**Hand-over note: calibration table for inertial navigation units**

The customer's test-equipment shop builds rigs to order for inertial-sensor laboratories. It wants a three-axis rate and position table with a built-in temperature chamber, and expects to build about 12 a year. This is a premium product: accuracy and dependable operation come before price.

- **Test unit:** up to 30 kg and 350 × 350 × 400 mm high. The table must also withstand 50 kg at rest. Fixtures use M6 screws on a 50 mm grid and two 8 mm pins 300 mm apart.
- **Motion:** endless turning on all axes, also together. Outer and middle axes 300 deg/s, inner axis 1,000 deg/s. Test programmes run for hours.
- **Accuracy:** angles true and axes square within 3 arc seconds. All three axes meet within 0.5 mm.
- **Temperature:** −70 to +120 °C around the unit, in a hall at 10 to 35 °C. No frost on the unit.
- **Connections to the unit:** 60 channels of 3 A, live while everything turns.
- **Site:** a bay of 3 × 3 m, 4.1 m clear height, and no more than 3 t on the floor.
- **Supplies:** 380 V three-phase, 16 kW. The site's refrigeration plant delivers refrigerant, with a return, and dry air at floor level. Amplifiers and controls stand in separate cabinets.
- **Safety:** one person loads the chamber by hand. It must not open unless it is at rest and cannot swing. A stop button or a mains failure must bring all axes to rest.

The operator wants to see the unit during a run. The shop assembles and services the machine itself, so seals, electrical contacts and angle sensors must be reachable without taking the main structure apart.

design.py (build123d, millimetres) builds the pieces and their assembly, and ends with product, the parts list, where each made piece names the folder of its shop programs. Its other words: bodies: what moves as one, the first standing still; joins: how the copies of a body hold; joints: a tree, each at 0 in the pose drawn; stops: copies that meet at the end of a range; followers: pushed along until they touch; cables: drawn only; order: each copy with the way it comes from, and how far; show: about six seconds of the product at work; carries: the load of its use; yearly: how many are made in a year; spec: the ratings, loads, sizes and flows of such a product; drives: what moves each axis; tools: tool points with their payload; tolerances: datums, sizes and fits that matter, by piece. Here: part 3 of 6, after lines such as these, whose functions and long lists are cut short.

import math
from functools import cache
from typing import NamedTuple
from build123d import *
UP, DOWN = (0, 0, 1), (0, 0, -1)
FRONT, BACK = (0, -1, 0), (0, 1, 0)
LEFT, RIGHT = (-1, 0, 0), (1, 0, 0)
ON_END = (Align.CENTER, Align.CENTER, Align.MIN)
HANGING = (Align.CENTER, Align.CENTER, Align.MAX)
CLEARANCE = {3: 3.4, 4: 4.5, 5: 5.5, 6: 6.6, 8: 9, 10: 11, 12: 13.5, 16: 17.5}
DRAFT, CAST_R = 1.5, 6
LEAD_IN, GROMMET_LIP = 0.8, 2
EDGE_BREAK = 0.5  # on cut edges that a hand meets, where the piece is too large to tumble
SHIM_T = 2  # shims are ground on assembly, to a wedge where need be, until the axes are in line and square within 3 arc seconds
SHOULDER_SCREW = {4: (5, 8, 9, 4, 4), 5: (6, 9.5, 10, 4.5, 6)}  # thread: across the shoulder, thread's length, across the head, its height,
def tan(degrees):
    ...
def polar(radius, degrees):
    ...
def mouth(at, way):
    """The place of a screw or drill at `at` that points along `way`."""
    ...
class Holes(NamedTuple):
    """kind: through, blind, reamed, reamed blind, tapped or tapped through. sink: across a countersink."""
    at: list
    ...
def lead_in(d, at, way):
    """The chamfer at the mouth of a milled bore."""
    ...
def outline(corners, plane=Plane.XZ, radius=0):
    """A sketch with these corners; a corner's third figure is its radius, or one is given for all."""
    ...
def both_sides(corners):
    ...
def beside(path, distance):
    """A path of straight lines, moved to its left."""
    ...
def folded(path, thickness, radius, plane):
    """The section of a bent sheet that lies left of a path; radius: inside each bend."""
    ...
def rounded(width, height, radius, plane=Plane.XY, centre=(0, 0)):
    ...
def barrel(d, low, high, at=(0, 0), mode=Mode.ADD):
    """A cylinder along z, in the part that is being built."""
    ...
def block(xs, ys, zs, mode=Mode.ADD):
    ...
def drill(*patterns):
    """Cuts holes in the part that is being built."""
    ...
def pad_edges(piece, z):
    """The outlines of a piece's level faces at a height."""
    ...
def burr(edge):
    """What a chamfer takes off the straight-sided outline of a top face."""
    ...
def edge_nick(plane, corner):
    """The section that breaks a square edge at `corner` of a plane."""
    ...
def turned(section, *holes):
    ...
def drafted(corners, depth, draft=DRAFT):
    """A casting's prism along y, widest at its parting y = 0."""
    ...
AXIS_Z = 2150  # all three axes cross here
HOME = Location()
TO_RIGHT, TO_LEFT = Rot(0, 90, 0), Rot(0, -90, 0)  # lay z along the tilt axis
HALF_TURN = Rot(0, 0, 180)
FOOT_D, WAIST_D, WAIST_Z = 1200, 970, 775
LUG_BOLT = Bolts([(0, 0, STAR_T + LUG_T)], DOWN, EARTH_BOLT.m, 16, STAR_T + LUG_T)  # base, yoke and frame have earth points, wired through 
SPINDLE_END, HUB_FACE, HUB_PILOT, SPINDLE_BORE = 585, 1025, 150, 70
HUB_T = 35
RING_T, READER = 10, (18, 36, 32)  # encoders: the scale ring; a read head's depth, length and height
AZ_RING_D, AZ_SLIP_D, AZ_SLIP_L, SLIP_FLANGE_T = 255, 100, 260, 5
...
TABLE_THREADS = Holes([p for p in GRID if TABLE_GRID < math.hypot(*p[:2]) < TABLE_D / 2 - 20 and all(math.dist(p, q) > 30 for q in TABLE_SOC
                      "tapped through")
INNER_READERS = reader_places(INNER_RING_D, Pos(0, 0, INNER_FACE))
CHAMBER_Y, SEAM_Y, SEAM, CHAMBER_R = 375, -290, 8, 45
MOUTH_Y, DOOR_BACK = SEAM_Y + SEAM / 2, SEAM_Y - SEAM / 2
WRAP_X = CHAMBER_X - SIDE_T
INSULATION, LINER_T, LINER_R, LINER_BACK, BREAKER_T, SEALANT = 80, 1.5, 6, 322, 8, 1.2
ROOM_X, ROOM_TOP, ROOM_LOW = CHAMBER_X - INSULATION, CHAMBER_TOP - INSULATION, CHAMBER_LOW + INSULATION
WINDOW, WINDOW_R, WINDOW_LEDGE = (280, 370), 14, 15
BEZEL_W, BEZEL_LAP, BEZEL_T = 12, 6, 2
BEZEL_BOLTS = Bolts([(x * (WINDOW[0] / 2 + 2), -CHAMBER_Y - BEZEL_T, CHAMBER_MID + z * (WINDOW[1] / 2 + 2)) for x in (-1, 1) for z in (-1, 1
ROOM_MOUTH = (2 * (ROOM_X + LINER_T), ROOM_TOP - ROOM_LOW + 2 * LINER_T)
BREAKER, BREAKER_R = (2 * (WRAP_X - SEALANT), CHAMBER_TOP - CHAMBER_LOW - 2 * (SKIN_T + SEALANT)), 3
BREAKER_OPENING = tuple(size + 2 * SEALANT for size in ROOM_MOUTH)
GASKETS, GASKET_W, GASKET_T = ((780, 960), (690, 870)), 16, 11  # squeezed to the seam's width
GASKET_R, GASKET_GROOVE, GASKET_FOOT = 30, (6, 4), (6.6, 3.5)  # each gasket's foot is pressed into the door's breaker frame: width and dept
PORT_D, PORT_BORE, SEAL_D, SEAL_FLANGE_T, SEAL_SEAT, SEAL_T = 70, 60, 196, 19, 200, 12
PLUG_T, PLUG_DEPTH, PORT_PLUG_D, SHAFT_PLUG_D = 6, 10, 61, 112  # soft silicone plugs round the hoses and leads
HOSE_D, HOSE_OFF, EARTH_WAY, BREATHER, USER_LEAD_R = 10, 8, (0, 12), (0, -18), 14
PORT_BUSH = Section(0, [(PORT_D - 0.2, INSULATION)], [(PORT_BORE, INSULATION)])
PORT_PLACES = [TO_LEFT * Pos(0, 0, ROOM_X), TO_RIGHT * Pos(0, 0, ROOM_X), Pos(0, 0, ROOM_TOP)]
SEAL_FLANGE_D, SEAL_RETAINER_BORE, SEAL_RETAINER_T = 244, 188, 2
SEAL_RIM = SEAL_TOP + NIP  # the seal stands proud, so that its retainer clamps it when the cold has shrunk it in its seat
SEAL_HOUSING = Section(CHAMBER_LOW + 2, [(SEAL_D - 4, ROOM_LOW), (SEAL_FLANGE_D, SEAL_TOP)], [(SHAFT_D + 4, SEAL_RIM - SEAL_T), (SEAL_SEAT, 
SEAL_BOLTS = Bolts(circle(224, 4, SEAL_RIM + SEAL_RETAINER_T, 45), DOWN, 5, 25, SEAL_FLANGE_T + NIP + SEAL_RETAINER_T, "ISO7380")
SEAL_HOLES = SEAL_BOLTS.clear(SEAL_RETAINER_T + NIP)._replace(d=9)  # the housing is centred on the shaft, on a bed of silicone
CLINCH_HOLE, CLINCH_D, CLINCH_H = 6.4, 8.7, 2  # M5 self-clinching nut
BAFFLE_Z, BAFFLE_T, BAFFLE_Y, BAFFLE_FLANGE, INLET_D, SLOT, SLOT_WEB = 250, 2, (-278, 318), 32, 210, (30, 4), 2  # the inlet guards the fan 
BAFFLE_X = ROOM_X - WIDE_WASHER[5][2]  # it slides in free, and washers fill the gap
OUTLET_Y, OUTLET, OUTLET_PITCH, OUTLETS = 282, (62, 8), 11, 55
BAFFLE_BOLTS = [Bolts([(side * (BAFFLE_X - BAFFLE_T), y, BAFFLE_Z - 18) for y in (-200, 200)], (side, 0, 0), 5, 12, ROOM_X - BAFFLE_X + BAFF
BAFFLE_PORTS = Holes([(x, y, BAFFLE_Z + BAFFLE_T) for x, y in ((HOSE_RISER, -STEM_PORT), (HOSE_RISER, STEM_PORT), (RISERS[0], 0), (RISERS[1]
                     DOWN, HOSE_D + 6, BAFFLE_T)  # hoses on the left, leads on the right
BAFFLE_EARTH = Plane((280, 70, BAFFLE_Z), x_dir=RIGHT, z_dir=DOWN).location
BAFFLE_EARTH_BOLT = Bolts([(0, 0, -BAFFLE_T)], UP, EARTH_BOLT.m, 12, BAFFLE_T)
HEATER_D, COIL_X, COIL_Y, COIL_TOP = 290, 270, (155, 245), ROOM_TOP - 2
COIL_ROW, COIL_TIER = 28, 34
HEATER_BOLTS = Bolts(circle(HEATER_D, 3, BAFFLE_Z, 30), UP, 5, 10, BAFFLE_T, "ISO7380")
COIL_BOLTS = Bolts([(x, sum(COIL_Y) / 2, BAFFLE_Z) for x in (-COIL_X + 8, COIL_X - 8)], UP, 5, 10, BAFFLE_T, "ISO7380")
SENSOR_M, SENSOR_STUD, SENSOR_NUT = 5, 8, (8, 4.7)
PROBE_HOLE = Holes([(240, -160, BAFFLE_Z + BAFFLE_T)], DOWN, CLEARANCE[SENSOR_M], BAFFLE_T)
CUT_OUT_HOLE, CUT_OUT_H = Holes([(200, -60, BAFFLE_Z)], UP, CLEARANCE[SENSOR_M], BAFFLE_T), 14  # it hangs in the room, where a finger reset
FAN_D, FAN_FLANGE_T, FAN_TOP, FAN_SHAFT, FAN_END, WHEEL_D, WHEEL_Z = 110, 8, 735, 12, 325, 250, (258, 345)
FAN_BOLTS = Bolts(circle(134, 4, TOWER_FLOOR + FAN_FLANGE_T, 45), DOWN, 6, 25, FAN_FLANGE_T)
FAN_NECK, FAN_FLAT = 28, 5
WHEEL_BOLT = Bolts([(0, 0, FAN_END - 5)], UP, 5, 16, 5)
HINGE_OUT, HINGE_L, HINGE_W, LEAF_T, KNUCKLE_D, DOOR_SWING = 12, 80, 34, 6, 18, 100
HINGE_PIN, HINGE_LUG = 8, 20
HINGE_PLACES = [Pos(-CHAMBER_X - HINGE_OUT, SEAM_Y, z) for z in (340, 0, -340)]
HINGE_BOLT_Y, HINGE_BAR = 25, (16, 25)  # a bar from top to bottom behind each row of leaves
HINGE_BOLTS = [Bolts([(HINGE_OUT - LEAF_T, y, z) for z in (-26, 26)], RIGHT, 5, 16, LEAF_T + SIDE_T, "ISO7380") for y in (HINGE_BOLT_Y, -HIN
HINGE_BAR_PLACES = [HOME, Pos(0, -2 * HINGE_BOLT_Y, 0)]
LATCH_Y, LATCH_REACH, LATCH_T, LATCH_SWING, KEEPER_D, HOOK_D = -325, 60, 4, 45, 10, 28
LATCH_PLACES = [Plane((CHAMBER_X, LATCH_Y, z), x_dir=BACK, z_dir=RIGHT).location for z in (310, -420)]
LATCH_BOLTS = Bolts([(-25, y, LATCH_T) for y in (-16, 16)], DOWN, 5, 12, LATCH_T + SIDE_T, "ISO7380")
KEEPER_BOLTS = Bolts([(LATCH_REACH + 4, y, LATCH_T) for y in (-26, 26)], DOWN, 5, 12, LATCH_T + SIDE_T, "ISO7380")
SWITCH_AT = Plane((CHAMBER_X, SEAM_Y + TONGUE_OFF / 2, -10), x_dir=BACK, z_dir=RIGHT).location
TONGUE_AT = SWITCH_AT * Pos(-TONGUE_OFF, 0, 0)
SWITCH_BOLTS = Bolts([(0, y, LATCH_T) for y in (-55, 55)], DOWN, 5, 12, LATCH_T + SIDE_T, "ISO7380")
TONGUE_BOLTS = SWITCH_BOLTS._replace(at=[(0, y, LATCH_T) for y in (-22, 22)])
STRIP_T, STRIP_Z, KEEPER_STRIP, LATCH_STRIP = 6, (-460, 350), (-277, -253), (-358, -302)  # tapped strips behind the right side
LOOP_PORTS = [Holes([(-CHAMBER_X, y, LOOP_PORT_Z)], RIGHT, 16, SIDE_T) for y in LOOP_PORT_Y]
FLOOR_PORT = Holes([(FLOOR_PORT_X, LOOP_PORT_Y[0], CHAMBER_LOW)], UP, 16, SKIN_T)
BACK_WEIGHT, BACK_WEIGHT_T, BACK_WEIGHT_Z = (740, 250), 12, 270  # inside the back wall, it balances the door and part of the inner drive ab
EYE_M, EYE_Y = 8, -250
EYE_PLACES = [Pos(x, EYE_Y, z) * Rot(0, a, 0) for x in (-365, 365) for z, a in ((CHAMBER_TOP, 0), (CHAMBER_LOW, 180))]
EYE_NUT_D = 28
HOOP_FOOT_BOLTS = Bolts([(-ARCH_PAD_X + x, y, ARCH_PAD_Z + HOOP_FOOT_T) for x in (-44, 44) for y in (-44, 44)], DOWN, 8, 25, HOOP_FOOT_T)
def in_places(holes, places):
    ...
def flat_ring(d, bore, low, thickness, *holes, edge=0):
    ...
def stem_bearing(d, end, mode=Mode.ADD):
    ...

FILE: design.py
def make_pin_clip():
    floor, across = CLIP_GROOVE / 2, (CLIP_GAP + CLIP_LUG) / 2
    down = math.sqrt((floor + CLIP_LUG / 2) ** 2 - across ** 2)
    with BuildPart() as clip:
        with BuildSketch():
            with Locations((0, 0.2 * CLIP_W)):
                Circle(floor + 0.8 * CLIP_W)
            with Locations((-across, -0.6 * floor), (across, -0.6 * floor)):
                Rectangle(CLIP_LUG, floor + CLIP_LUG, align=(Align.CENTER, Align.MAX))
            Circle(floor + CLIP_LUG, mode=Mode.INTERSECT)
            Circle(floor, mode=Mode.SUBTRACT)
            Rectangle(CLIP_GAP, floor + 2 * CLIP_LUG, align=(Align.CENTER, Align.MAX), mode=Mode.SUBTRACT)
            with Locations((-across, -down), (across, -down)):  # for the pliers
                Circle(1, mode=Mode.SUBTRACT)
        extrude(amount=CLIP_T)
    return clip.part


def ball_seat():
    """Hollows the nose of the part that is being built."""
    r = BALL_D / 2
    lip = 0.12 * r
    barrel(2 * math.sqrt(r * r - (r - BALL_STROKE - lip) ** 2) + 0.04, -lip, 0, mode=Mode.SUBTRACT)  # rolled in, keeps the ball
    barrel(BALL_D + 0.1, -lip - 0.6 * PLUNGER_L, -lip, mode=Mode.SUBTRACT)


def make_ball_plunger():
    with BuildPart() as body:
        Cylinder(PLUNGER_M / 2, PLUNGER_L, align=HANGING)
        chamfer(body.edges().filter_by(GeomType.CIRCLE), 0.08 * PLUNGER_M)
        ball_seat()
        block((-0.8, 0.8), (-PLUNGER_M, PLUNGER_M), (-PLUNGER_L, 2 - PLUNGER_L), Mode.SUBTRACT)  # slot
    return body.part


def make_pin_switch():
    with BuildPart() as body:
        Cylinder(PLUNGER_M / 2, PLUNGER_L, align=HANGING)
        chamfer(body.edges().group_by(Axis.Z)[-1], 0.08 * PLUNGER_M)
        barrel(PIN_SWITCH_D, 10 - PIN_SWITCH_L, -PLUNGER_L)
        with BuildSketch(Plane.XY.offset(-PIN_SWITCH_L)):
            RegularPolygon(5, 6, major_radius=False)
        extrude(amount=10)
        ball_seat()
    return body.part


def make_plunger_ball():
    with BuildPart() as ball:
        with Locations((0, 0, BALL_STROKE - BALL_D / 2)):
            Sphere(BALL_D / 2)
    return ball.part


# ================================================================ yoke
HEADS = [Pos(0, 0, AXIS_Z) * side for side in (TO_LEFT, TO_RIGHT)]


def inset(corners, distance):
    return beside([corners[-1], *corners, corners[0]], distance)[1:-1]


def yoke_fork(wall):
    """The U with its hub cone; with a wall, the room inside it."""
    top = AXIS_Z - 3 * wall
    shape = both_sides([(YOKE_LOW_X, YOKE_LOW), (YOKE_KNEE_X, YOKE_KNEE), (ARM_OUT, ARM_TOP), (ARM_OUT, AXIS_Z + 100)])
    flank = [(YOKE_DEPTH / 2 - wall, YOKE_LOW - 10), (YOKE_DEPTH / 2 - wall, THROAT_KNEE), (ARM_DEPTH / 2 - wall, ARM_TOP),
             *([(ARM_DEPTH / 2 - wall, top - 60), (ARM_DEPTH / 2 - 2 * wall, top)] if wall else [(ARM_DEPTH / 2, top)])]
    gusset = [(-ARM_OUT + 30, AXIS_Z - 150), (-LEFT_FACE + 8, AXIS_Z - 150), (-LEFT_FACE + 8, AXIS_Z - HEAD_D / 2 + 6), (-ARM_OUT + 30, GUSSET_LOW - 22)]
    with BuildPart() as fork:
        add(drafted(inset(shape, wall), YOKE_DEPTH / 2 + 5))
        extrude(outline(both_sides(flank), Plane.YZ), YOKE_KNEE_X + 10, both=True, mode=Mode.INTERSECT)
        revolve(outline([(0, YOKE_LOW + 8 + wall), (CONE_D / 2 - wall, YOKE_LOW + 8 + wall), (CONE_TOP_D / 2 - wall, YOKE_FLOOR - 10 - wall),
                         (0, YOKE_FLOOR - 10 - wall)] if wall else
                        [(0, HUB_FACE), (HUB_BOSS_D / 2, HUB_FACE), (CONE_D / 2, YOKE_LOW + 2), (CONE_TOP_D / 2, YOKE_FLOOR - 10), (0, YOKE_FLOOR - 2)]), Axis.Z)
        add(drafted([(x + 1.7 * wall * (x < -ARM_OUT) + 25 * bool(wall) * (x > -ARM_OUT), z + wall * (z < GUSSET_LOW) / 2) for x, z in gusset], GUSSET_W / 2 - wall))
    return fork.part


def yoke_throat(wall):
    return drafted(inset(both_sides([(THROAT_X, YOKE_FLOOR), (ARM_IN, THROAT_KNEE), (ARM_IN, AXIS_Z + 400)]), -wall), CONE_D / 2 + 5, -DRAFT)


def yoke_body():
    pad = [(ARCH_PAD_X + x * ARCH_PAD_W / 2, z) for x, z in ((-1.03, AXIS_Z + 150), (1.03, AXIS_Z + 150), (1.03, ARCH_PAD_Z + 5), (-1.03, ARCH_PAD_Z + 5))]
    with BuildPart() as body:
        add(yoke_fork(0))
        for head, face in zip(HEADS, (LEFT_FACE, RIGHT_FACE)):
            with Locations(head):
                barrel(HEAD_D, ARM_IN - 10, face)
        with Locations(HOME, HALF_TURN):
            add(drafted(pad, ARCH_PAD_W / 2))
        block((-FOOT_D, FOOT_D), (-ARCH_PAD_W, ARCH_PAD_W), (ARCH_PAD_Z, ARCH_PAD_Z + 10), Mode.SUBTRACT)
        add(yoke_throat(0), mode=Mode.SUBTRACT)
        barrel(HATCH_PAD_D, YOKE_FLOOR - 12, HATCH_Z)
        chamfer(pad_edges(body, HATCH_Z).edges(), 2)  # cast so
    return body.part


def yoke_bulkhead():
    """Thinnest at the parting, so that the core leaves its box."""
    with BuildPart() as bulkhead:
        add(drafted(both_sides([(BULKHEAD_T / 2, HUB_FACE), (BULKHEAD_T / 2, YOKE_FLOOR)]), CONE_D / 2, -BULKHEAD_DRAFT))
        with Locations((0, 0, BEAM_RUN)):
            Cylinder(BULKHEAD_WAY / 2, 2 * BULKHEAD_T, rotation=(0, 90, 0), mode=Mode.SUBTRACT)
    return bulkhead.part


def yoke_room(stock=0, past=0):
    """All that the core leaves open; stock: what stays on in the bores."""
    with BuildPart() as room:
        add(yoke_fork(YOKE_WALL))
        add(yoke_throat(YOKE_WALL), mode=Mode.SUBTRACT)
        barrel(HUB_BOSS_D - 60, HUB_FACE, HUB_FACE + HUB_T, mode=Mode.SUBTRACT)
        add([Pos(x, 0, 0) * yoke_bulkhead() for x in (-BULKHEAD_X, BULKHEAD_X)], mode=Mode.SUBTRACT)
        fillet(pad_edges(room, HUB_FACE + HUB_T).edges().filter_by(GeomType.CIRCLE, reverse=True), CAST_R)
        for head, face in zip(HEADS, (LEFT_FACE, RIGHT_FACE)):
            with Locations(head):
                barrel(HEAD_D - 30, ARM_IN, ARM_WAY[0], mode=Mode.SUBTRACT)
                barrel(HEAD_D - 10, ARM_WAY[1], face, mode=Mode.SUBTRACT)
                for d, low in ((CARTRIDGE_D, ARM_IN - 1 - past), (SEAT_D, SEAT + stock), (TILT_STATOR_D, STATOR_FLOOR + stock)):
                    barrel(d - 2 * stock, low, face + past)
        for side in (-1, 1):  # pockets under the turning arch's pads
            block((side * (ARCH_PAD_X - 28), side * (ARCH_PAD_X + 28)), (-28, 28), (AXIS_Z, ARCH_PAD_Z - YOKE_WALL))
        barrel(HUB_PILOT - 2 * stock, HUB_FACE - past, HUB_FACE + HUB_T + 1)
        barrel(HATCH_D, YOKE_FLOOR - 2 * YOKE_WALL, HATCH_Z + past)
    return room.part


YOKE_HOLES = [YOKE_BOLTS.clear(), YOKE_DOWEL.reamed(), SEAL_RING_BOLTS.tapped(), SOCKET_BOLTS.tapped().moved(AZ_SOCKET), HATCH_BOLTS.tapped(),
              LUG_BOLT.tapped().moved(YOKE_EARTH), *in_places(Holes([(0, 0, 0)], DOWN, LOOP_M, YOKE_WALL + 4, "tapped through"), ARM_GLANDS),
              *in_places(CARTRIDGE_BOLTS.tapped(), HEADS), *in_places(CARTRIDGE_DOWELS.seat(), HEADS), COVER_BOLTS.tapped().moved(HEADS[0]), RIGHT_COVER_BOLTS.tapped().moved(HEADS[1]),
              *(Holes(b.below(-3), b.way, b.m, SET_SCREW_L + 4, "tapped through", b.m + 3).moved(HEADS[0]) for b in STATOR_SET_SCREWS),
              MOTOR_BOX_BOLTS.tapped().moved(MOTOR_BOX_AT), MOTOR_BOX_PORT.moved(MOTOR_BOX_AT), ARCH_PAD_EYES,
              *in_places(HOOP_FOOT_BOLTS.tapped(), (HOME, HALF_TURN)), *in_places(Holes([(0, 0, -2)], UP, BUSH_D, BUSH_L + 4, "reamed blind"), BUSH_PLACES)]
HUB_LEAD_IN = lead_in(HUB_PILOT, (0, 0, HUB_FACE), UP)
STATOR_LEAD_INS = [lead_in(TILT_STATOR_D, (0, 0, face), DOWN).moved(head) for head, face in zip(HEADS, (LEFT_FACE, RIGHT_FACE))]


def make_yoke():
    with BuildPart() as yoke:
        add(yoke_body())
        add(yoke_room(), mode=Mode.SUBTRACT)
        add([burr(edge) for edge in pad_edges(yoke, ARCH_PAD_Z)], mode=Mode.SUBTRACT)
        drill(HUB_LEAD_IN, *STATOR_LEAD_INS, *YOKE_HOLES)
    return yoke.part


HATCH_HOLES = [HATCH_BOLTS.clear(), HATCH_PLUG_BOLTS.clear().moved(YOKE_PLUGS)]


def make_yoke_hatch(edge=EDGE_BREAK):
    return flat_ring(HATCH_PAD_D - 6, 0, HATCH_Z, HATCH_T, *HATCH_HOLES, edge=edge)


# ================================================================ tilt axis
TRUNNION_HOLES = [TRUNNION_BOLTS.clear(depth=TRUNNION_FLANGE_T), TRUNNION_DOWEL.reamed(TRUNNION_FLANGE_T),
                  TILT_HUB_BOLTS._replace(length=TILT_HUB_BOLTS.length + RING_T).tapped()]
TILT_CARTRIDGE_HOLES = [CARTRIDGE_BOLTS.clear(), CARTRIDGE_DOWELS.reamed(), TILT_RETAINER_BOLTS.tapped(), *in_places(READER_BOLTS.tapped(), TILT_READERS)]
TILT_HUB_HOLES = [TILT_HUB_BOLTS.clear(depth=HUB_WEB - TILT_HUB_FACE), TILT_ROTOR_BOLTS.tapped(TILT_HUB_END - TILT_HUB.outside[1][1]), TILT_SLIP_BOLTS.tapped()]
HEAD_COVER_HOLES = [COVER_BOLTS.clear(), STATOR_BOLTS.clear(), UNION_BOLTS.tapped(COVER_T), COVER_PORT]
RIGHT_COVER_HOLES = [RIGHT_COVER_BOLTS.clear(), RIGHT_STATOR_BOLTS.clear(), *(b.tapped(RIGHT_COVER_T) for b in (CAP_BOLTS, OUTER_RING_BOLTS, INNER_RING_BOLTS))]
BALANCE_HOLES = Holes([(x, y, 0) for x, y, _ in OUTER_RING_BOLTS.at + INNER_RING_BOLTS.at], UP, CLEARANCE[OUTER_RING_BOLTS.m], BALANCE_T)
CAP_HOLES = [CAP_BOLTS.clear(), CAP_END_BOLTS.clear(), CAP_PORTS]


def make_trunnion():
    return turned(TRUNNION, *TRUNNION_HOLES)

def make_trunnion_shim(stock=0):
    holes = (bolts.clear(TRUNNION_FLANGE_T - stock, SHIM_T + 2 * stock) for bolts in (TRUNNION_BOLTS, TRUNNION_DOWEL))
    return flat_ring(TRUNNION_FLANGE_D, FRAME_PILOT + 1, FRAME_PAD - stock, SHIM_T + 2 * stock, *holes)


def make_tilt_cartridge():
    return turned(TILT_CARTRIDGE, *TILT_CARTRIDGE_HOLES)


def make_tilt_retainer():
    return flat_ring(TILT_RING_D, TILT_LIP_D, TILT_BEARING_OUT, TILT_RETAINER_T, TILT_RETAINER_BOLTS.clear())


def make_tilt_spacer(stock=0):
    return flat_ring(TILT_BEARING[1] - 0.5, TILT_LIP_D, TILT_BEARING_IN - TILT_FLOAT - stock, TILT_FLOAT + 2 * stock)


def make_tilt_rotor_hub():
    return turned(TILT_HUB, *TILT_HUB_HOLES)


def make_head_cover(edge=EDGE_BREAK):
    return flat_ring(HEAD_D, COVER_BORE, LEFT_FACE, COVER_T, *HEAD_COVER_HOLES, edge=edge)


def make_right_head_cover(edge=EDGE_BREAK):
    return flat_ring(HEAD_D, RIGHT_COVER_BORE, RIGHT_FACE, RIGHT_COVER_T, *RIGHT_COVER_HOLES, edge=edge)


def make_balance_ring():
    with BuildPart() as ring:
        with BuildSketch():
            Circle(BALANCE_D / 2)
            Circle(RIGHT_COVER_BORE / 2, mode=Mode.SUBTRACT)
            SlotOverall(*BALANCE_SLOT, rotation=90, mode=Mode.SUBTRACT)  # for the slip ring's cables
        extrude(amount=BALANCE_T)
        drill(BALANCE_HOLES)
    return ring.part


def make_slip_ring_cap():
    with BuildPart() as cap:
        revolve(folded(CAP_PROFILE, CAP_T, CAP_R, Plane.XZ), Axis.Z)
        chamfer(cap.edges().filter_by(GeomType.CIRCLE).group_by(SortBy.RADIUS)[-1].sort_by(Axis.Z)[-1], EDGE_BREAK)
        drill(*CAP_HOLES)
    return cap.part


def make_tilt_union_housing():
    with BuildPart() as union:
        barrel(104, DROP_X, UNION_END)
        fillet(union.edges().group_by(Axis.Z)[-1], 40)
        barrel(190, UNION_FACE, UNION_FACE + UNION_FLANGE_T)
        barrel(146, UNION_FACE, DROP_X + 40)
        block((0, UNION_TOP), (-32, 32), (DROP_X - 32, DROP_X + 32))  # port for supply and return
        block((-UNION_TOP, 0), (-10, 10), (DROP_X - 25, DROP_X - 5))  # plug of the seal heater
        barrel(STEM_NECK + 0.1, UNION_FACE, DROP_X + 60, mode=Mode.SUBTRACT)
        stem_bearing(STEM_NECK, DROP_X + 60 - 0.1, Mode.SUBTRACT)
        drill(UNION_BOLTS.clear())
    return union.part


def union_stem(tip, disc, end):
    """A vacuum-jacketed lance with a flare nut for supply and for return; it is warm outside."""
    across, height = STEM_NUT
    with BuildPart() as stem:
        with BuildSketch(Plane.XY.offset(disc - DISC_T / 2)):
            Rectangle(STEM_SQUARE, STEM_SQUARE)
            Circle(STEM_NECK / 2, mode=Mode.INTERSECT)
        extrude(amount=2.5 * DISC_T)
        barrel(STEM_D, tip, disc)
        barrel(STEM_NECK, disc + 2 * DISC_T, end)
        stem_bearing(STEM_NECK, end)
        with BuildSketch(Plane.XY.offset(tip)):
            with Locations((0, -STEM_PORT), (0, STEM_PORT)):
                RegularPolygon(across / 2, 6, major_radius=False)
        extrude(amount=-height)
        for d, at in ((HOSE_D, (0, -STEM_PORT)), (HOSE_D, (0, STEM_PORT)), (DRY_AIR_D, (DRY_AIR_X, 0))):
            barrel(d, tip - height, end - 20, at, Mode.SUBTRACT)
    return stem.part


def make_tilt_union_stem():
    return union_stem(ROOM_X, TILT_HUB_END - RING_T, DROP_X + 60 - 0.1)


def make_union_drive_disc(edge=EDGE_BREAK):
    slot = SHOULDER_SCREW[DISC_BOLTS.m][0] + DISC_PLAY
    with BuildPart() as disc:
        with BuildSketch():
            Circle(DISC_D / 2)
            Rectangle(DISC_W, DISC_W, mode=Mode.INTERSECT)
            RectangleRounded(STEM_SQUARE + 2 * DISC_FLOAT, STEM_SQUARE + DISC_PLAY, 5, mode=Mode.SUBTRACT)
            with Locations(*[p[:2] for p in DISC_BOLTS.at]):
                SlotCenterToCenter(2 * DISC_FLOAT, slot, rotation=90, mode=Mode.SUBTRACT)
        extrude(amount=DISC_T)
        if edge:  # leads the stem in
            chamfer(disc.faces().sort_by(Axis.Z)[-1].inner_wires().sort_by(SortBy.LENGTH)[-1].edges(), edge)
    return disc.part


def make_drive_disc_washer():
    d, bore, thickness = DISC_WASHER
    return flat_ring(d, bore, 0, thickness)


@cache
def grommet(hole, wall):
    with BuildPart() as ring:
        for low in (0, -wall - GROMMET_LIP):
            barrel(hole + 5, low, low + GROMMET_LIP)
        fillet(ring.edges().filter_by(GeomType.CIRCLE), 0.4 * GROMMET_LIP)
        barrel(hole, -wall, 0)
        barrel(0.75 * hole, -wall - GROMMET_LIP, GROMMET_LIP, mode=Mode.SUBTRACT)
    return ring.part


# ================================================================ middle frame
def tower_plan(less, z):
    corners = both_sides([(TOWER_X - TOWER_Y * tan(DRAFT), -TOWER_Y), (TOWER_X, 0), (TOWER_X - TOWER_Y * tan(DRAFT), TOWER_Y)])
    with BuildSketch(Plane.XY.offset(z)) as plan:
        Polygon(*inset(corners, less), align=None)
        fillet([v for v in plan.vertices() if abs(v.Y) > 1], TOWER_R - less)
    return plan.sketch


def frame_ring(wall):
    shape = both_sides([(FRAME_X - FRAME_CORNER - SOLE_STOCK, FRAME_LOW - SOLE_STOCK), (FRAME_X, FRAME_LOW + FRAME_CORNER), (FRAME_X, FRAME_TOP - FRAME_CORNER),
                        (FRAME_X - FRAME_CORNER, FRAME_TOP)])
    with BuildPart() as ring:
        add(drafted(inset(shape, wall), FRAME_Y - wall))
        barrel(SPINDLE_BOSS_D - 2 * wall, FRAME_LOW, CHAMBER_LOW)
        barrel(DUCT_D - 2 * wall, FRAME_TOP - 40, DUCT_Z, (DUCT_X, 0))
        with Locations((DUCT_X, 0, DUCT_Z)):
            Sphere(DUCT_D / 2 - wall, arc_size1=0, align=ON_END, rotation=(0, 0, 180))
    return ring.part


def frame_opening(wall):
    x, low, high = CHAMBER_X + CHAMBER_GAP + wall, CHAMBER_LOW - CHAMBER_GAP - wall, CHAMBER_TOP + CHAMBER_GAP + wall
    return drafted(both_sides([(x, low), (x, high)]), TOWER_Y + 5, -DRAFT)


def frame_body(sole=FRAME_LOW):
    with BuildPart() as body:
        add(frame_ring(0))
        extrude(tower_plan(0, CHAMBER_TOP), TOWER_Z - CHAMBER_TOP)
        with Locations(TO_LEFT, TO_RIGHT):
            barrel(FRAME_PAD_D, FRAME_X - 10, FRAME_PAD)
        add(frame_opening(0), mode=Mode.SUBTRACT)
        split(bisect_by=Plane.XY.offset(sole))
    return body.part


def frame_room(stock=0, past=0):
    floor = TOWER_FLOOR - TOWER_FLOOR_T
    with BuildPart() as room:
        add(frame_ring(FRAME_WALL))
        extrude(tower_plan(TOWER_WALL, CHAMBER_TOP), TOWER_Z + past - CHAMBER_TOP)
        extrude(tower_plan(TOWER_WALL - 8, floor), TOWER_FLOOR_T, mode=Mode.SUBTRACT)
        add(frame_opening(FRAME_WALL), mode=Mode.SUBTRACT)
        split(bisect_by=Plane.XY.offset(FRAME_LOW + FRAME_SOLE))
        with Locations(TO_LEFT, TO_RIGHT):
            barrel(FRAME_PAD_D - 8, FRAME_PAD - FRAME_PAD_T, FRAME_PAD, mode=Mode.SUBTRACT)
            barrel(FRAME_PILOT - 2 * stock, FRAME_PAD - FRAME_PAD_T - 1, FRAME_PAD + past)
            barrel(SIDE_WAY_D, CHAMBER_X - past, CHAMBER_X + 40)
        barrel(INNER_PILOT - 2 * stock, FRAME_LOW - past, FRAME_LOW + FRAME_SOLE + 1)
        barrel(SHAFT_WAY_D, CHAMBER_LOW - 40, CHAMBER_LOW + past)
        barrel(FAN_WAY_D, CHAMBER_TOP - past, TOWER_FLOOR + 1)
        for cover in HAND_COVERS:
            extrude(rounded(*HAND_HOLE, 20, Plane(cover)), -2 * FRAME_WALL)
    return room.part


FRAME_HOLES = [*in_places(TRUNNION_BOLTS.tapped(FRAME_PAD_T), (TO_LEFT, TO_RIGHT)), *in_places(TRUNNION_DOWEL.seat(), (TO_LEFT, TO_RIGHT)),
               INNER_CARTRIDGE_BOLTS.tapped(FRAME_SOLE), INNER_DOWELS.seat(FRAME_SOLE), BOX_BOLTS.tapped(), SOLE_PORTS, LUG_BOLT.tapped(FRAME_SOLE).moved(FRAME_EARTH),
               *in_places(WEIGHT_BOLTS.tapped(FRAME_SOLE), WEIGHT_PLACES), LID_BOLTS.tapped(), FAN_BOLTS.tapped(TOWER_FLOOR_T), COUNTERWEIGHT_BOLTS.tapped(TOWER_FLOOR_T),
               *(BRACKET_LEG_BOLTS.tapped(TOWER_WALL if abs(at.position.X) < 1 else FRAME_WALL).moved(at) for at in BRACKET_PLACES),
               *in_places(HAND_COVER_BOLTS.tapped(FRAME_WALL), HAND_COVERS), *in_places(TILT_SLEEVE_BOLTS.tapped(FRAME_WALL + 2), TILT_LOCKS),
               *in_places(switch_way(TILT_LOCK_H, FRAME_WALL + 2), TILT_LOCKS), FRAME_PLUG_BOLTS.clear().moved(FRAME_PLUGS), BOARD_PORTS, TOWER_EYES]
SOLE_LEAD_IN = lead_in(INNER_PILOT, (0, 0, FRAME_LOW), UP)
PAD_LEAD_INS = in_places(lead_in(FRAME_PILOT, (0, 0, FRAME_PAD), DOWN), (TO_LEFT, TO_RIGHT))


SOLE_EDGE_X = (SPINDLE_BOSS_D / 2, FRAME_X)  # the sole's edges are broken from beside the boss outward


def make_middle_frame():
    with BuildPart() as frame:
        add(frame_body())
        add(frame_room(), mode=Mode.SUBTRACT)
        for x in (SOLE_EDGE_X[0], -SOLE_EDGE_X[1]):
            for y in (-FRAME_Y, FRAME_Y):
                extrude(edge_nick(Plane.YZ.offset(x), (y, FRAME_LOW)), SOLE_EDGE_X[1] - SOLE_EDGE_X[0], dir=RIGHT, mode=Mode.SUBTRACT)
        drill(SOLE_LEAD_IN, *PAD_LEAD_INS, FRAME_SPOT_FACES, *FRAME_HOLES)
    return frame.part


def make_fan_housing_lid(edge=EDGE_BREAK):
    with BuildPart() as lid:
        extrude(tower_plan(0, TOWER_Z), LID_T)
        if edge:
            chamfer(lid.edges().group_by(Axis.Z)[-1], edge)
        drill(LID_BOLTS.clear())
    return lid.part


def make_counterweight():
    with BuildPart() as weight:
        extrude(rounded(*COUNTERWEIGHT), COUNTERWEIGHT_T)
        Cylinder(COUNTERWEIGHT_BORE / 2, COUNTERWEIGHT_T, align=ON_END, mode=Mode.SUBTRACT)
        drill(COUNTERWEIGHT_HOLES)
    return weight.part


COUNTERWEIGHT_HOLES = COUNTERWEIGHT_BOLTS.clear(STACK_T - COUNTERWEIGHT_T).moved(Pos(0, 0, -TOWER_FLOOR))
WEIGHT_HOLES = [WEIGHT_BOLTS.clear(), TRIM_BOLTS.tapped(WEIGHT_T)]


def make_weight_carrier():
    with BuildPart() as weight:
        extrude(rounded(*WEIGHT, 12), -WEIGHT_T)
        drill(*WEIGHT_HOLES)
    return weight.part


def make_trim_weight():
    with BuildPart() as weight:
        extrude(rounded(*TRIM, 10, Plane.XY.offset(-WEIGHT_T)), -WEIGHT_T)
        drill(TRIM_BOLTS.clear())
    return weight.part


def make_hand_hole_cover():
    with BuildPart() as cover:
        extrude(rounded(*HAND_COVER, 5), HAND_COVER_T)
        drill(HAND_COVER_BOLTS.clear())
    return cover.part


def make_name_plate():
    with BuildPart() as plate:
        extrude(rounded(*NAME_PLATE[:2], 3), NAME_PLATE[2])
    return plate.part


def make_chamber_bracket():
    with BuildPart() as bracket:
        extrude(folded([(-BRACKET_FOOT, 0), (0, 0), (0, BRACKET_LEG)], BRACKET_T, 7, Plane.YZ), BRACKET_W / 2, both=True)
        fillet([e for e in bracket.edges() if abs(e.length - BRACKET_T) < 0.01 and (e.center().Z > BRACKET_LEG - 1 or e.center().Y < 1 - BRACKET_FOOT)], 10)
        for plane, centres in ((Plane.XZ, [(x, z) for x, _, z in BRACKET_LEG_BOLTS.at]), (Plane.XY, [p[:2] for p in BRACKET_FOOT_BOLTS.at])):
            with BuildSketch(plane):
                with Locations(*centres):
                    SlotCenterToCenter(BRACKET_SLOT, CLEARANCE[BRACKET_LEG_BOLTS.m], rotation=90)
            extrude(amount=BRACKET_T, mode=Mode.SUBTRACT)
    return bracket.part


BOX_REACH = BOX_R + BOX_T + 1  # the corners are open by this much, and welded
BOX_LIP_Z = FRAME_LOW - BOX_T + BOX_REACH


def make_board_cover(edge=EDGE_BREAK):
    low, reach = FRAME_LOW - BOX_T, BOX_REACH
    with BuildPart() as cover:
        extrude(folded([(-BOX_X, -FRAME_Y - 1), (-BOX_X, BOX_Y), (BOX_X, BOX_Y), (BOX_X, -FRAME_Y - 1)], BOX_T, BOX_R, Plane.XY.offset(low + reach)), BOX_TOP - low - reach)
        extrude(folded([(BOX_Y, low + reach), (BOX_Y, low), (BOX_BACK, low)], BOX_T, BOX_R, Plane.YZ), BOX_X - reach, both=True)
        if edge:
            for side in (-1, 1):  # one slanted face breaks both edges of an open corner
                slant = [(side * x, z) for x, z in ((BOX_X, BOX_LIP_Z + edge), (BOX_X - reach - edge, low), (BOX_X, low))]
                extrude(outline(slant, Plane.XZ), -BOX_Y + BOX_T, both=True, mode=Mode.SUBTRACT)
        barrel(BOX_NOTCH, low, FRAME_LOW, mode=Mode.SUBTRACT)
        drill(BOX_BOLTS.clear(), Holes([(*p, 0) for p in BOARD_HOLES], UP, STANDOFF_D, BOX_T).moved(BOARD_FOOT))
    return cover.part


def make_interlock_board():
    with BuildPart() as board:
        extrude(rounded(*BOARD, 2), BOARD_T)
        drill(Holes(BOARD_BOLTS.at, DOWN, 3.2, BOARD_T))
    return board.part


PAN_REACH = 2 * PAN_T + 1  # the corners are open by this much


def make_bottom_cover(edge=EDGE_BREAK):
    low, reach = END_BOSS_Z - PAN_T, PAN_REACH
    with BuildPart() as pan:
        extrude(folded([(-PAN_Y, PAN_TOP), (-PAN_Y, low), (PAN_Y, low), (PAN_Y, PAN_TOP)], PAN_T, PAN_T, Plane.YZ), PAN_X - reach, both=True)
        extrude(folded([(-PAN_X, PAN_TOP), (-PAN_X, low), (PAN_X, low), (PAN_X, PAN_TOP)], PAN_T, PAN_T, Plane.XZ), PAN_Y - reach, both=True)
        if edge:  # one slanted face breaks both edges of an open corner
            with BuildSketch(Plane.XY.offset(low)) as plan:
                Rectangle(2 * PAN_X, 2 * PAN_Y)
                chamfer(plan.vertices(), reach + edge)
            extrude(amount=PAN_TOP - low, mode=Mode.INTERSECT)
        barrel(END_PLATE.bore[0][0], low, END_BOSS_Z, mode=Mode.SUBTRACT)
        drill(VENT_BOLTS.clear(VENT_T))
    return pan.part


def make_spindle_cap():
    with BuildPart() as cap:
        with BuildSketch(Plane.XY.offset(END_BOSS_Z - PAN_T)):
            Circle(VENT_D / 2)
            with Locations(*[p[:2] for p in VENT_BOLTS.at]):
                Circle(VENT_EAR / 2)
        extrude(amount=-VENT_T)
        drill(VENT_BOLTS.clear(depth=VENT_T))
    return cap.part


# ================================================================ inner axis
INNER_FLANGE_T = INNER_FLANGE - INNER_FACE
INNER_CARTRIDGE_HOLES = [INNER_CARTRIDGE_BOLTS.clear(depth=INNER_FLANGE_T), INNER_DOWELS.reamed(INNER_FLANGE_T), BEARING_OUTER_BOLTS.tapped(), END_PLATE_BOLTS.tapped()]
INNER_SPINDLE_HOLES = [SHAFT_BOLTS.tapped(), SHAFT_DOWEL.seat(), BEARING_INNER_BOLTS.tapped(), INNER_HUB_BOLTS.tapped()]
INNER_HUB_HOLES = [INNER_HUB_BOLTS.clear(RING_T + SLIP_FLANGE_T)]
END_PLATE_HOLES = [END_PLATE_BOLTS.clear(), STEM_HOLES, VENT_BOLTS.tapped(INNER_FACE - END_BOSS_Z), END_PLATE_PORT, *END_BOSS_PORTS, GAUGE_PORTS,
                   *in_places(INNER_READER_BOLTS.clear()._replace(d=5), INNER_READERS)]  # the heads are set from outside
SHAFT_HOLES = [SHAFT_BOLTS.clear(), SHAFT_DOWEL.reamed(), TABLE_BOLTS.tapped(SHAFT_FLANGE_T), TABLE_DOWEL.seat(SHAFT_FLANGE_T), *SHAFT_PORTS]
TABLE_HOLES = [TABLE_BOLTS.clear(), TABLE_DOWEL.reamed(), TABLE_THREADS, TABLE_DOWELS, TABLE_SOCKETS]


def make_inner_cartridge():
    return turned(INNER_CARTRIDGE, *INNER_CARTRIDGE_HOLES)


def make_inner_spindle():
    return turned(INNER_SPINDLE, *INNER_SPINDLE_HOLES)


def make_inner_shim(stock=0):
    holes = (bolts.clear(INNER_FLANGE_T - stock, SHIM_T + 2 * stock) for bolts in (INNER_CARTRIDGE_BOLTS, INNER_DOWELS))
    return flat_ring(INNER_FLANGE_D, INNER_PILOT + 1, INNER_FLANGE - stock, SHIM_T + 2 * stock, *holes)


def make_inner_rotor_hub():
    return turned(INNER_HUB, *INNER_HUB_HOLES)


def make_end_plate():
    return turned(END_PLATE, *END_PLATE_HOLES)


def make_insulating_shaft():
    return turned(SHAFT, *SHAFT_HOLES)


def make_shaft_heater():
    return flat_ring(SHAFT_BORE - 0.1, SHAFT_BORE - 4, SHAFT_HEATER[0], SHAFT_HEATER[1] - SHAFT_HEATER[0])


def make_table():
    with BuildPart() as table:
        barrel(TABLE_D, TABLE_LOW, TABLE_Z)
        barrel(TABLE_PILOT, TABLE_LOW, TABLE_LOW + PILOT_H, mode=Mode.SUBTRACT)
        drill(*TABLE_HOLES)
    return table.part


# ================================================================ chamber
def chamber_flank(front, back, less, x):
    """The side view of the chamber or its door, from the seam to the rounded face."""
    with BuildSketch(Plane.YZ.offset(x)) as flank:
        with Locations(((front + back) / 2, CHAMBER_MID)):
            Rectangle(abs(back - front), CHAMBER_TOP - CHAMBER_LOW - 2 * less)
        fillet([v for v in flank.vertices() if abs(v.X - back) < 0.01], CHAMBER_R + SKIN_T - less)
    return flank.sketch


def side_panel(side, seam, face, edge, holes):
    with BuildPart() as panel:
        extrude(chamber_flank(seam, face, 0, side * WRAP_X), side * SIDE_T)
        if edge:
            chamfer(panel.faces().sort_by(Axis.X, reverse=side > 0)[0].edges(), edge)
        drill(*holes)
    return panel.part


def side_port(side, x, thickness):
    return Holes([(side * x, 0, 0)], (side, 0, 0), PORT_D, thickness)


HINGE_THREADS = in_places(HINGE_BOLTS[0].tapped(), HINGE_PLACES)
HINGE_BAR_AT, HINGE_BAR_Z = (HINGE_BAR[0] / 2 - WRAP_X, SEAM_Y + HINGE_BOLT_Y), (CHAMBER_LOW + SKIN_T, CHAMBER_TOP - SKIN_T)
KEEPER_SETS = [*((KEEPER_BOLTS, at) for at in LATCH_PLACES), (SWITCH_BOLTS, SWITCH_AT)]
LATCH_SETS = [*((LATCH_BOLTS, at) for at in LATCH_PLACES), (TONGUE_BOLTS, TONGUE_AT)]
KEEPER_THREADS, LATCH_THREADS = ([bolts.tapped(STRIP_T).moved(at) for bolts, at in sets] for sets in (KEEPER_SETS, LATCH_SETS))
NUT_PLATE_HOLES = BRACKET_FOOT_BOLTS.tapped(NUT_PLATE_T)
EYE_NUT_HOLE = Holes([(0, 0, -SKIN_T)], DOWN, EYE_M, NUT_PLATE_T, "tapped through")


def make_chamber_shell(edge=EDGE_BREAK):
    with BuildPart() as shell:
        extrude(folded([(MOUTH_Y, CHAMBER_LOW), (CHAMBER_Y, CHAMBER_LOW), (CHAMBER_Y, CHAMBER_TOP), (MOUTH_Y, CHAMBER_TOP)], SKIN_T, CHAMBER_R, Plane.YZ), WRAP_X, both=True)
        if edge:
            lips = shell.edges().group_by(Axis.Y)[0].sort_by(Axis.Z)
            chamfer([lips[0], lips[-1]], edge)
        drill(Holes([(0, 0, CHAMBER_TOP)], DOWN, PORT_D, SKIN_T), Holes([(0, 0, CHAMBER_LOW)], UP, SEAL_D, SKIN_T), FLOOR_PORT,
              *in_places(BRACKET_FOOT_BOLTS.clear(BRACKET_T), BRACKET_PLACES), *in_places(Holes([(0, 0, 0)], DOWN, CLEARANCE[EYE_M], SKIN_T), EYE_PLACES))
    return shell.part


def make_left_chamber_side(edge=EDGE_BREAK):
    return side_panel(-1, MOUTH_Y, CHAMBER_Y, edge, [side_port(-1, WRAP_X, SIDE_T), LOOP_PORTS[0], *in_places(HINGE_BOLTS[0].clear(LEAF_T), HINGE_PLACES)])


def make_right_chamber_side(edge=EDGE_BREAK):
    return side_panel(1, MOUTH_Y, CHAMBER_Y, edge, [side_port(1, WRAP_X, SIDE_T), *(bolts.clear(LATCH_T).moved(at) for bolts, at in KEEPER_SETS)])


def hinge_bar(*holes):
    with BuildPart() as bar:
        with Locations((*HINGE_BAR_AT, HINGE_BAR_Z[0])):
            Box(*HINGE_BAR, HINGE_BAR_Z[1] - HINGE_BAR_Z[0], align=ON_END)
        drill(*holes)
    return bar.part


def make_hinge_bar():
    return hinge_bar(*HINGE_THREADS)


def backing_strip(ys, *holes):
    with BuildPart() as strip:
        extrude(rounded(ys[1] - ys[0], STRIP_Z[1] - STRIP_Z[0], 4, Plane.YZ.offset(WRAP_X), (sum(ys) / 2, sum(STRIP_Z) / 2)), -STRIP_T)
        drill(*holes)
    return strip.part


def make_keeper_strip():
    return backing_strip(KEEPER_STRIP, *KEEPER_THREADS)


def make_latch_strip():
    return backing_strip(LATCH_STRIP, *LATCH_THREADS)


def make_back_weight():
    with BuildPart() as weight:
        extrude(rounded(*BACK_WEIGHT, 20, Plane.XZ.offset(SKIN_T - CHAMBER_Y), (0, BACK_WEIGHT_Z)), BACK_WEIGHT_T)
    return weight.part

def make_nut_plate():
    with BuildPart() as plate:
        extrude(rounded(*NUT_PLATE, 4, Plane.XY.offset(-SKIN_T), (0, BRACKET_FOOT_Y)), -NUT_PLATE_T)
        drill(NUT_PLATE_HOLES)
    return plate.part


def make_eye_nut_plate():
    return flat_ring(EYE_NUT_D, 0, -SKIN_T - NUT_PLATE_T, NUT_PLATE_T, EYE_NUT_HOLE)


def make_eye_bolt():
    with BuildPart() as eye:
        barrel(20, 0, 6)
        barrel(EYE_M, -13, 0)
        with Locations(Location((0, 0, 18), (90, 0, 0))):
            Torus(14, 3.9)
    return eye.part


def make_liner():
    low, high, back = ROOM_LOW - LINER_T, ROOM_TOP + LINER_T, LINER_BACK + LINER_T
    with BuildPart() as liner:
        extrude(folded([(MOUTH_Y, low), (back, low), (back, high), (MOUTH_Y, high)], LINER_T, LINER_R, Plane.YZ), ROOM_X, both=True)
        drill(Holes([(0, 0, ROOM_TOP)], UP, PORT_D, LINER_T), Holes([(0, 0, ROOM_LOW)], DOWN, SEAL_D, LINER_T),
              Holes(SEAL_BOLTS.below(SEAL_BOLTS.grip), DOWN, CLINCH_HOLE, LINER_T))
    return liner.part


def liner_flank(x):
    with BuildSketch(Plane.YZ.offset(x)) as flank:
        with Locations((MOUTH_Y, CHAMBER_MID)):
            Rectangle(LINER_BACK + LINER_T - MOUTH_Y, ROOM_TOP - ROOM_LOW + 2 * LINER_T, align=(Align.MIN, Align.CENTER))
        fillet(flank.vertices().group_by(Axis.X)[-1], LINER_R + LINER_T)
    return flank.sketch


def make_liner_side():
    with BuildPart() as side:
        extrude(liner_flank(ROOM_X), LINER_T)
        drill(side_port(1, ROOM_X, LINER_T), Holes(BAFFLE_BOLTS[1].below(BAFFLE_BOLTS[1].grip), RIGHT, CLINCH_HOLE, LINER_T))
    return side.part


def gasket_band(size, width, y):
    """A band along a gasket's middle line."""
    with BuildSketch(Plane.XZ.offset(-y)) as band:
        with Locations((0, CHAMBER_MID)):
            for less, mode in ((GASKET_W - width, Mode.ADD), (GASKET_W + width, Mode.SUBTRACT)):
                RectangleRounded(size[0] - less, size[1] - less, GASKET_R - less / 2, mode=mode)
    return band.sketch


def make_breaker_frame():
    with BuildPart() as frame:
        with BuildSketch(Plane.XZ.offset(-MOUTH_Y)):
            with Locations((0, CHAMBER_MID)):
                Rectangle(*BREAKER)
                RectangleRounded(*BREAKER_OPENING, BREAKER_R, mode=Mode.SUBTRACT)
        extrude(amount=-BREAKER_T)
        for size in GASKETS:
            extrude(gasket_band(size, GASKET_GROOVE[0], MOUTH_Y + BREAKER_T), GASKET_GROOVE[1], mode=Mode.SUBTRACT)
    return frame.part


CLINCH_PLACES, BEZEL_CLINCH_PLACES = ([mouth(p, tuple(-Vector(b.way))) for b in sets for p in b.below(b.grip + t)]
                                      for sets, t in (((SEAL_BOLTS, *BAFFLE_BOLTS), LINER_T), ((BEZEL_BOLTS,), SKIN_T)))


def pockets(*ports):
    """Room in the foam behind grommets."""
    return [h._replace(d=h.d + 7, depth=10) for h in ports]


def make_chamber_insulation():
    with BuildPart() as foam:
        extrude(chamber_flank(MOUTH_Y + BREAKER_T, CHAMBER_Y - SKIN_T, SKIN_T, 0), WRAP_X, both=True)
        extrude(liner_flank(0), ROOM_X + LINER_T, both=True, mode=Mode.SUBTRACT)
        barrel(SEAL_D, CHAMBER_LOW, ROOM_LOW, mode=Mode.SUBTRACT)
        with Locations(*PORT_PLACES):
            barrel(PORT_D, 0, INSULATION, mode=Mode.SUBTRACT)
        with Locations(*BRACKET_PLACES):
            block((-NUT_PLATE[0] / 2, NUT_PLATE[0] / 2), (BRACKET_FOOT_Y - NUT_PLATE[1] / 2, BRACKET_FOOT_Y + NUT_PLATE[1] / 2), (-14, 0), Mode.SUBTRACT)
        with Locations(*EYE_PLACES):
            barrel(EYE_NUT_D, -16, 0, mode=Mode.SUBTRACT)
        with Locations(*CLINCH_PLACES):
            barrel(CLINCH_D + 1, -1, 10, mode=Mode.SUBTRACT)
        add([hinge_bar(), backing_strip(KEEPER_STRIP), make_back_weight()], mode=Mode.SUBTRACT)
        drill(*pockets(LOOP_PORTS[0], FLOOR_PORT))
    return foam.part


def make_port_bush():
    return turned(PORT_BUSH)


def plug(outside, *holes):
    """A plug as cut: larger than its bore, and its holes 5% under what passes through them, given as (diameter, place)."""
    return flat_ring(outside, 0, 0, PLUG_T, *(Holes([(*at, 0)], UP, 0.95 * d, PLUG_T) for d, at in holes))


def make_port_plug():
    return plug(PORT_PLUG_D, (HOSE_D, (-HOSE_OFF, 0)), (HOSE_D, (HOSE_OFF, 0)), (5, EARTH_WAY), (6, BREATHER))  # the dry air leaves by the breather


def make_union_plug():
    return plug(PORT_PLUG_D, (STEM_D, (0, 0)))


def make_fan_plug():
    return plug(PORT_PLUG_D, (FAN_NECK, (0, 0)))


def make_shaft_plug():
    return plug(SHAFT_PLUG_D, (6, (0, 0)), *((HOSE_D, polar(USER_LEAD_R, a)) for a in range(0, 360, 90)))


def make_seal_housing():
    return turned(SEAL_HOUSING, SEAL_HOLES)


def make_shaft_seal():
    case, lip = SEAL_SEAT / 2 + 0.03, SHAFT_D / 2
    section = [(lip + 3, 0), (case, 0), (case, SEAL_T), (case - 3, SEAL_T), (case - 3, 2.5), (lip + 5, 2.5), (lip + 1, 7), (lip + 1, 10), (lip, 10), (lip, 6.5), (lip + 3, 2.5)]
    with BuildPart() as seal:
        revolve(outline([(r, SEAL_RIM - SEAL_T + z) for r, z in section]), Axis.Z)
    return seal.part


def make_seal_retainer():
    return flat_ring(SEAL_FLANGE_D, SEAL_RETAINER_BORE, SEAL_RIM, SEAL_RETAINER_T, SEAL_BOLTS.clear(depth=SEAL_RETAINER_T))


def make_baffle():
    low, high = BAFFLE_Z - BAFFLE_FLANGE, BAFFLE_Z + BAFFLE_T
    along, across = (size + SLOT_WEB for size in SLOT)
    slots = [(x, y) for j in range(-18, 19) for i in range(-4, 5) if math.hypot(abs(x := along * (i + j % 2 / 2)) + SLOT[0] / 2, y := across * j) < INLET_D / 2 + 4]
    (front, back), reach = BAFFLE_Y, BAFFLE_T + 4
    with BuildPart() as baffle:
        extrude(folded([(BAFFLE_X, low), (BAFFLE_X, high), (-BAFFLE_X, high), (-BAFFLE_X, low)], BAFFLE_T, 3, Plane.XZ.offset(-back)), back - front - 3 * reach)
        extrude(folded([(front, ROOM_TOP - 2), (front, BAFFLE_Z), (front + 3 * reach, BAFFLE_Z)], BAFFLE_T, 3, Plane.YZ), BAFFLE_X - reach, both=True)  # shuts the plenum off
        with BuildSketch(Plane.XY.offset(BAFFLE_Z)):  # inlet under the fan, outlet behind the evaporator
            with Locations(*slots):
                SlotOverall(*SLOT)
            with Locations((0, OUTLET_Y)), GridLocations(OUTLET_PITCH, 0, OUTLETS, 1):
                SlotOverall(*OUTLET, rotation=90)
        extrude(amount=BAFFLE_T, mode=Mode.SUBTRACT)
        drill(*(b.clear(depth=BAFFLE_T) for b in (*BAFFLE_BOLTS, HEATER_BOLTS, COIL_BOLTS)), PROBE_HOLE, CUT_OUT_HOLE, BAFFLE_PORTS, BAFFLE_EARTH_BOLT.clear().moved(BAFFLE_EARTH))
    return baffle.part


def make_heater():
    low = BAFFLE_Z + BAFFLE_T
    with BuildPart() as heater:
        with Locations(*[(0, 0, low + z) for z in (30, 55, 80)]):
            Torus(HEATER_D / 2, 4.25)
        for x, y, _ in HEATER_BOLTS.at:
            barrel(14, low, low + 90, (x, y))
        drill(HEATER_BOLTS.tapped())
    return heater.part


def make_evaporator():
    low = BAFFLE_Z + BAFFLE_T
    with BuildPart() as coil:
        for side in (-1, 1):
            block((side * COIL_X, side * (COIL_X - 16)), COIL_Y, (low, COIL_TOP))
            block((side * COIL_X, side * BAFFLE_X), (COIL_Y[1] - 1, COIL_Y[1]), (low, COIL_TOP))  # no air passes beside the fins
        with Locations((0, sum(COIL_Y) / 2, (low + COIL_TOP) / 2)):
            with GridLocations(20, 0, 25, 1):
                Box(1, COIL_Y[1] - COIL_Y[0], COIL_TOP - low - 6)
            with Locations(*[(0, j * COIL_ROW, k * COIL_TIER) for j in (-1, 0, 1) for k in (-1, 0, 1)]):
                Cylinder(5, 2 * COIL_X + 16, rotation=(0, 90, 0))
        drill(COIL_BOLTS.tapped())
    return coil.part


def make_thermometer():
    with BuildPart() as probe:
        barrel(10, 0, 16)
        barrel(SENSOR_M, -SENSOR_STUD, 0)
        barrel(3, -70, -SENSOR_STUD)
    return probe.part


def make_cut_out():
    with BuildPart() as switch:
        barrel(17, 0, CUT_OUT_H)
        barrel(4, CUT_OUT_H, CUT_OUT_H + 4)  # reset button
        barrel(SENSOR_M, -SENSOR_STUD, 0)
    return switch.part


def make_fan_motor():
    with BuildPart() as motor:
        barrel(FAN_D, TOWER_FLOOR, FAN_TOP)
        fillet(motor.edges().group_by(Axis.Z)[-1], 10)
        barrel(150, TOWER_FLOOR, TOWER_FLOOR + FAN_FLANGE_T)
        barrel(FAN_NECK, ROOM_TOP - 4, TOWER_FLOOR)  # heat break through the ceiling
        barrel(FAN_SHAFT + 0.1, ROOM_TOP - 4, FAN_TOP - 19.9, mode=Mode.SUBTRACT)
        drill(FAN_BOLTS.clear())
    return motor.part


def make_fan_shaft():
    with BuildPart() as shaft:
        barrel(FAN_SHAFT, FAN_END, FAN_TOP - 20)
        block((FAN_FLAT, FAN_SHAFT), (-FAN_SHAFT, FAN_SHAFT), (FAN_END, WHEEL_Z[1] + 2), Mode.SUBTRACT)
        drill(WHEEL_BOLT.tapped())
    return shaft.part


def make_fan_wheel():
    low, high = WHEEL_Z
    with BuildPart() as wheel:
        barrel(WHEEL_D, high - 1.5, high)
        barrel(28, FAN_END - WHEEL_BOLT.grip, high)
        with Locations((0, 0, low)), PolarLocations(0.38 * WHEEL_D, 12):
            Box(0.22 * WHEEL_D, 1.2, high - low, align=ON_END, rotation=(0, 0, 25))
        barrel(FAN_SHAFT + 0.02, FAN_END, high, mode=Mode.SUBTRACT)
        block((FAN_FLAT + 0.02, FAN_SHAFT / 2 + 1), (-5, 5), (FAN_END, high))  # drives on the shaft's flat
        drill(WHEEL_BOLT.clear())
    return wheel.part


# ================================================================ door
def window_plan(less, y):
    return rounded(WINDOW[0] - 2 * less, WINDOW[1] - 2 * less, WINDOW_R, Plane.XZ.offset(-y), (0, CHAMBER_MID))


def make_door_skin(edge=EDGE_BREAK):
    with BuildPart() as skin:
        extrude(folded([(DOOR_BACK, CHAMBER_TOP), (-CHAMBER_Y, CHAMBER_TOP), (-CHAMBER_Y, CHAMBER_LOW), (DOOR_BACK, CHAMBER_LOW)], SKIN_T, CHAMBER_R, Plane.YZ), WRAP_X, both=True)
        if edge:
            lips = skin.edges().group_by(Axis.Y)[-1].sort_by(Axis.Z)
            chamfer([lips[0], lips[-1]], edge)
        extrude(window_plan(0, -CHAMBER_Y), -SKIN_T, mode=Mode.SUBTRACT)
        drill(Holes(BEZEL_BOLTS.below(BEZEL_T), BACK, CLINCH_HOLE, SKIN_T))
    return skin.part


def make_left_door_edge(edge=EDGE_BREAK):
    return side_panel(-1, DOOR_BACK, -CHAMBER_Y, edge, [LOOP_PORTS[1], *in_places(HINGE_BOLTS[1].clear(LEAF_T), HINGE_PLACES)])


def make_right_door_edge(edge=EDGE_BREAK):
    return side_panel(1, DOOR_BACK, -CHAMBER_Y, edge, [bolts.clear(LATCH_T).moved(at) for bolts, at in LATCH_SETS])


def make_door_liner():
    with BuildPart() as liner:
        extrude(rounded(*ROOM_MOUTH, BREAKER_R, Plane.XZ.offset(-DOOR_BACK), (0, CHAMBER_MID)), LINER_T)
        extrude(window_plan(WINDOW_LEDGE, DOOR_BACK), LINER_T, mode=Mode.SUBTRACT)
    return liner.part


def make_door_insulation():
    with BuildPart() as foam:
        extrude(chamber_flank(DOOR_BACK - LINER_T, SKIN_T - CHAMBER_Y, SKIN_T, 0), WRAP_X, both=True)
        extrude(window_plan(0, DOOR_BACK), CHAMBER_Y, mode=Mode.SUBTRACT)
        add([HINGE_BAR_PLACES[1] * hinge_bar(), backing_strip(LATCH_STRIP)], mode=Mode.SUBTRACT)
        with BuildSketch(Plane.XZ.offset(-DOOR_BACK)):  # the breaker frame and its sealant
            with Locations((0, CHAMBER_MID)):
                Rectangle(2 * CHAMBER_X, CHAMBER_TOP - CHAMBER_LOW)
                RectangleRounded(*ROOM_MOUTH, BREAKER_R, mode=Mode.SUBTRACT)
        extrude(amount=BREAKER_T, mode=Mode.SUBTRACT)
        with Locations(*BEZEL_CLINCH_PLACES):
            barrel(CLINCH_D + 1, -1, 10, mode=Mode.SUBTRACT)
        drill(*pockets(LOOP_PORTS[1]))
    return foam.part


def make_window():
    with BuildPart() as window:
        extrude(window_plan(0.5, DOOR_BACK - LINER_T), CHAMBER_Y + DOOR_BACK - LINER_T - SKIN_T)
    return window.part


def make_window_bezel(edge=EDGE_BREAK):
    with BuildPart() as bezel:
        extrude(window_plan(-BEZEL_W, -CHAMBER_Y), BEZEL_T)
        extrude(window_plan(BEZEL_LAP, -CHAMBER_Y), BEZEL_T, mode=Mode.SUBTRACT)
        if edge:
            chamfer(bezel.edges().group_by(Axis.Y)[0], edge)
        drill(BEZEL_BOLTS.clear())
    return bezel.part


def gasket(size):
    with BuildPart() as ring:
        extrude(gasket_band(size, GASKET_W, DOOR_BACK), -GASKET_T)
        extrude(gasket_band(size, GASKET_FOOT[0], DOOR_BACK), GASKET_FOOT[1])
    return ring.part


def make_outer_gasket():
    return gasket(GASKETS[0])


def make_inner_gasket():
    return gasket(GASKETS[1])


def make_hinge_fixed_leaf():
    with BuildPart() as leaf:
        block((HINGE_OUT - LEAF_T, HINGE_OUT), (SEAM / 2, HINGE_W), (-HINGE_L / 2, HINGE_L / 2))
        for low, high in ((-HINGE_L / 2, -HINGE_L / 5), (HINGE_L / 5, HINGE_L / 2)):
            barrel(KNUCKLE_D, low, high)
            block((0, HINGE_OUT), (SEAM / 2, KNUCKLE_D / 2), (low, high))
        block((-HINGE_OUT, HINGE_OUT), (-HINGE_OUT, HINGE_LUG + 1), (-HINGE_L / 5, HINGE_L / 5), Mode.SUBTRACT)  # for the other leaf and its lug
        barrel(HINGE_PIN, -HINGE_L / 2, HINGE_L / 2)
        drill(HINGE_BOLTS[0].clear(depth=LEAF_T))
    return leaf.part


def make_hinge_door_leaf():
    half = HINGE_L / 5 - 0.05
    with BuildPart() as leaf:
        block((HINGE_OUT - LEAF_T, HINGE_OUT), (-HINGE_W, -SEAM / 2), (-HINGE_L / 2, HINGE_L / 2))
        barrel(KNUCKLE_D + 1, -HINGE_L / 2, HINGE_L / 2, mode=Mode.SUBTRACT)
        barrel(KNUCKLE_D, -half, half)
        block((0, HINGE_OUT), (-KNUCKLE_D / 2 - 2, -SEAM / 2), (-half, half))
        with Locations(Rot(0, 0, DOOR_SWING)):  # this lug meets the chamber's side, over the hinge bar, when the door is open
            block((0, HINGE_OUT), (0, HINGE_LUG), (-half, half))
        barrel(HINGE_PIN + 0.1, -half, half, mode=Mode.SUBTRACT)
        drill(HINGE_BOLTS[1].clear(depth=LEAF_T))
    return leaf.part


HOOK_Z = (10, 17)
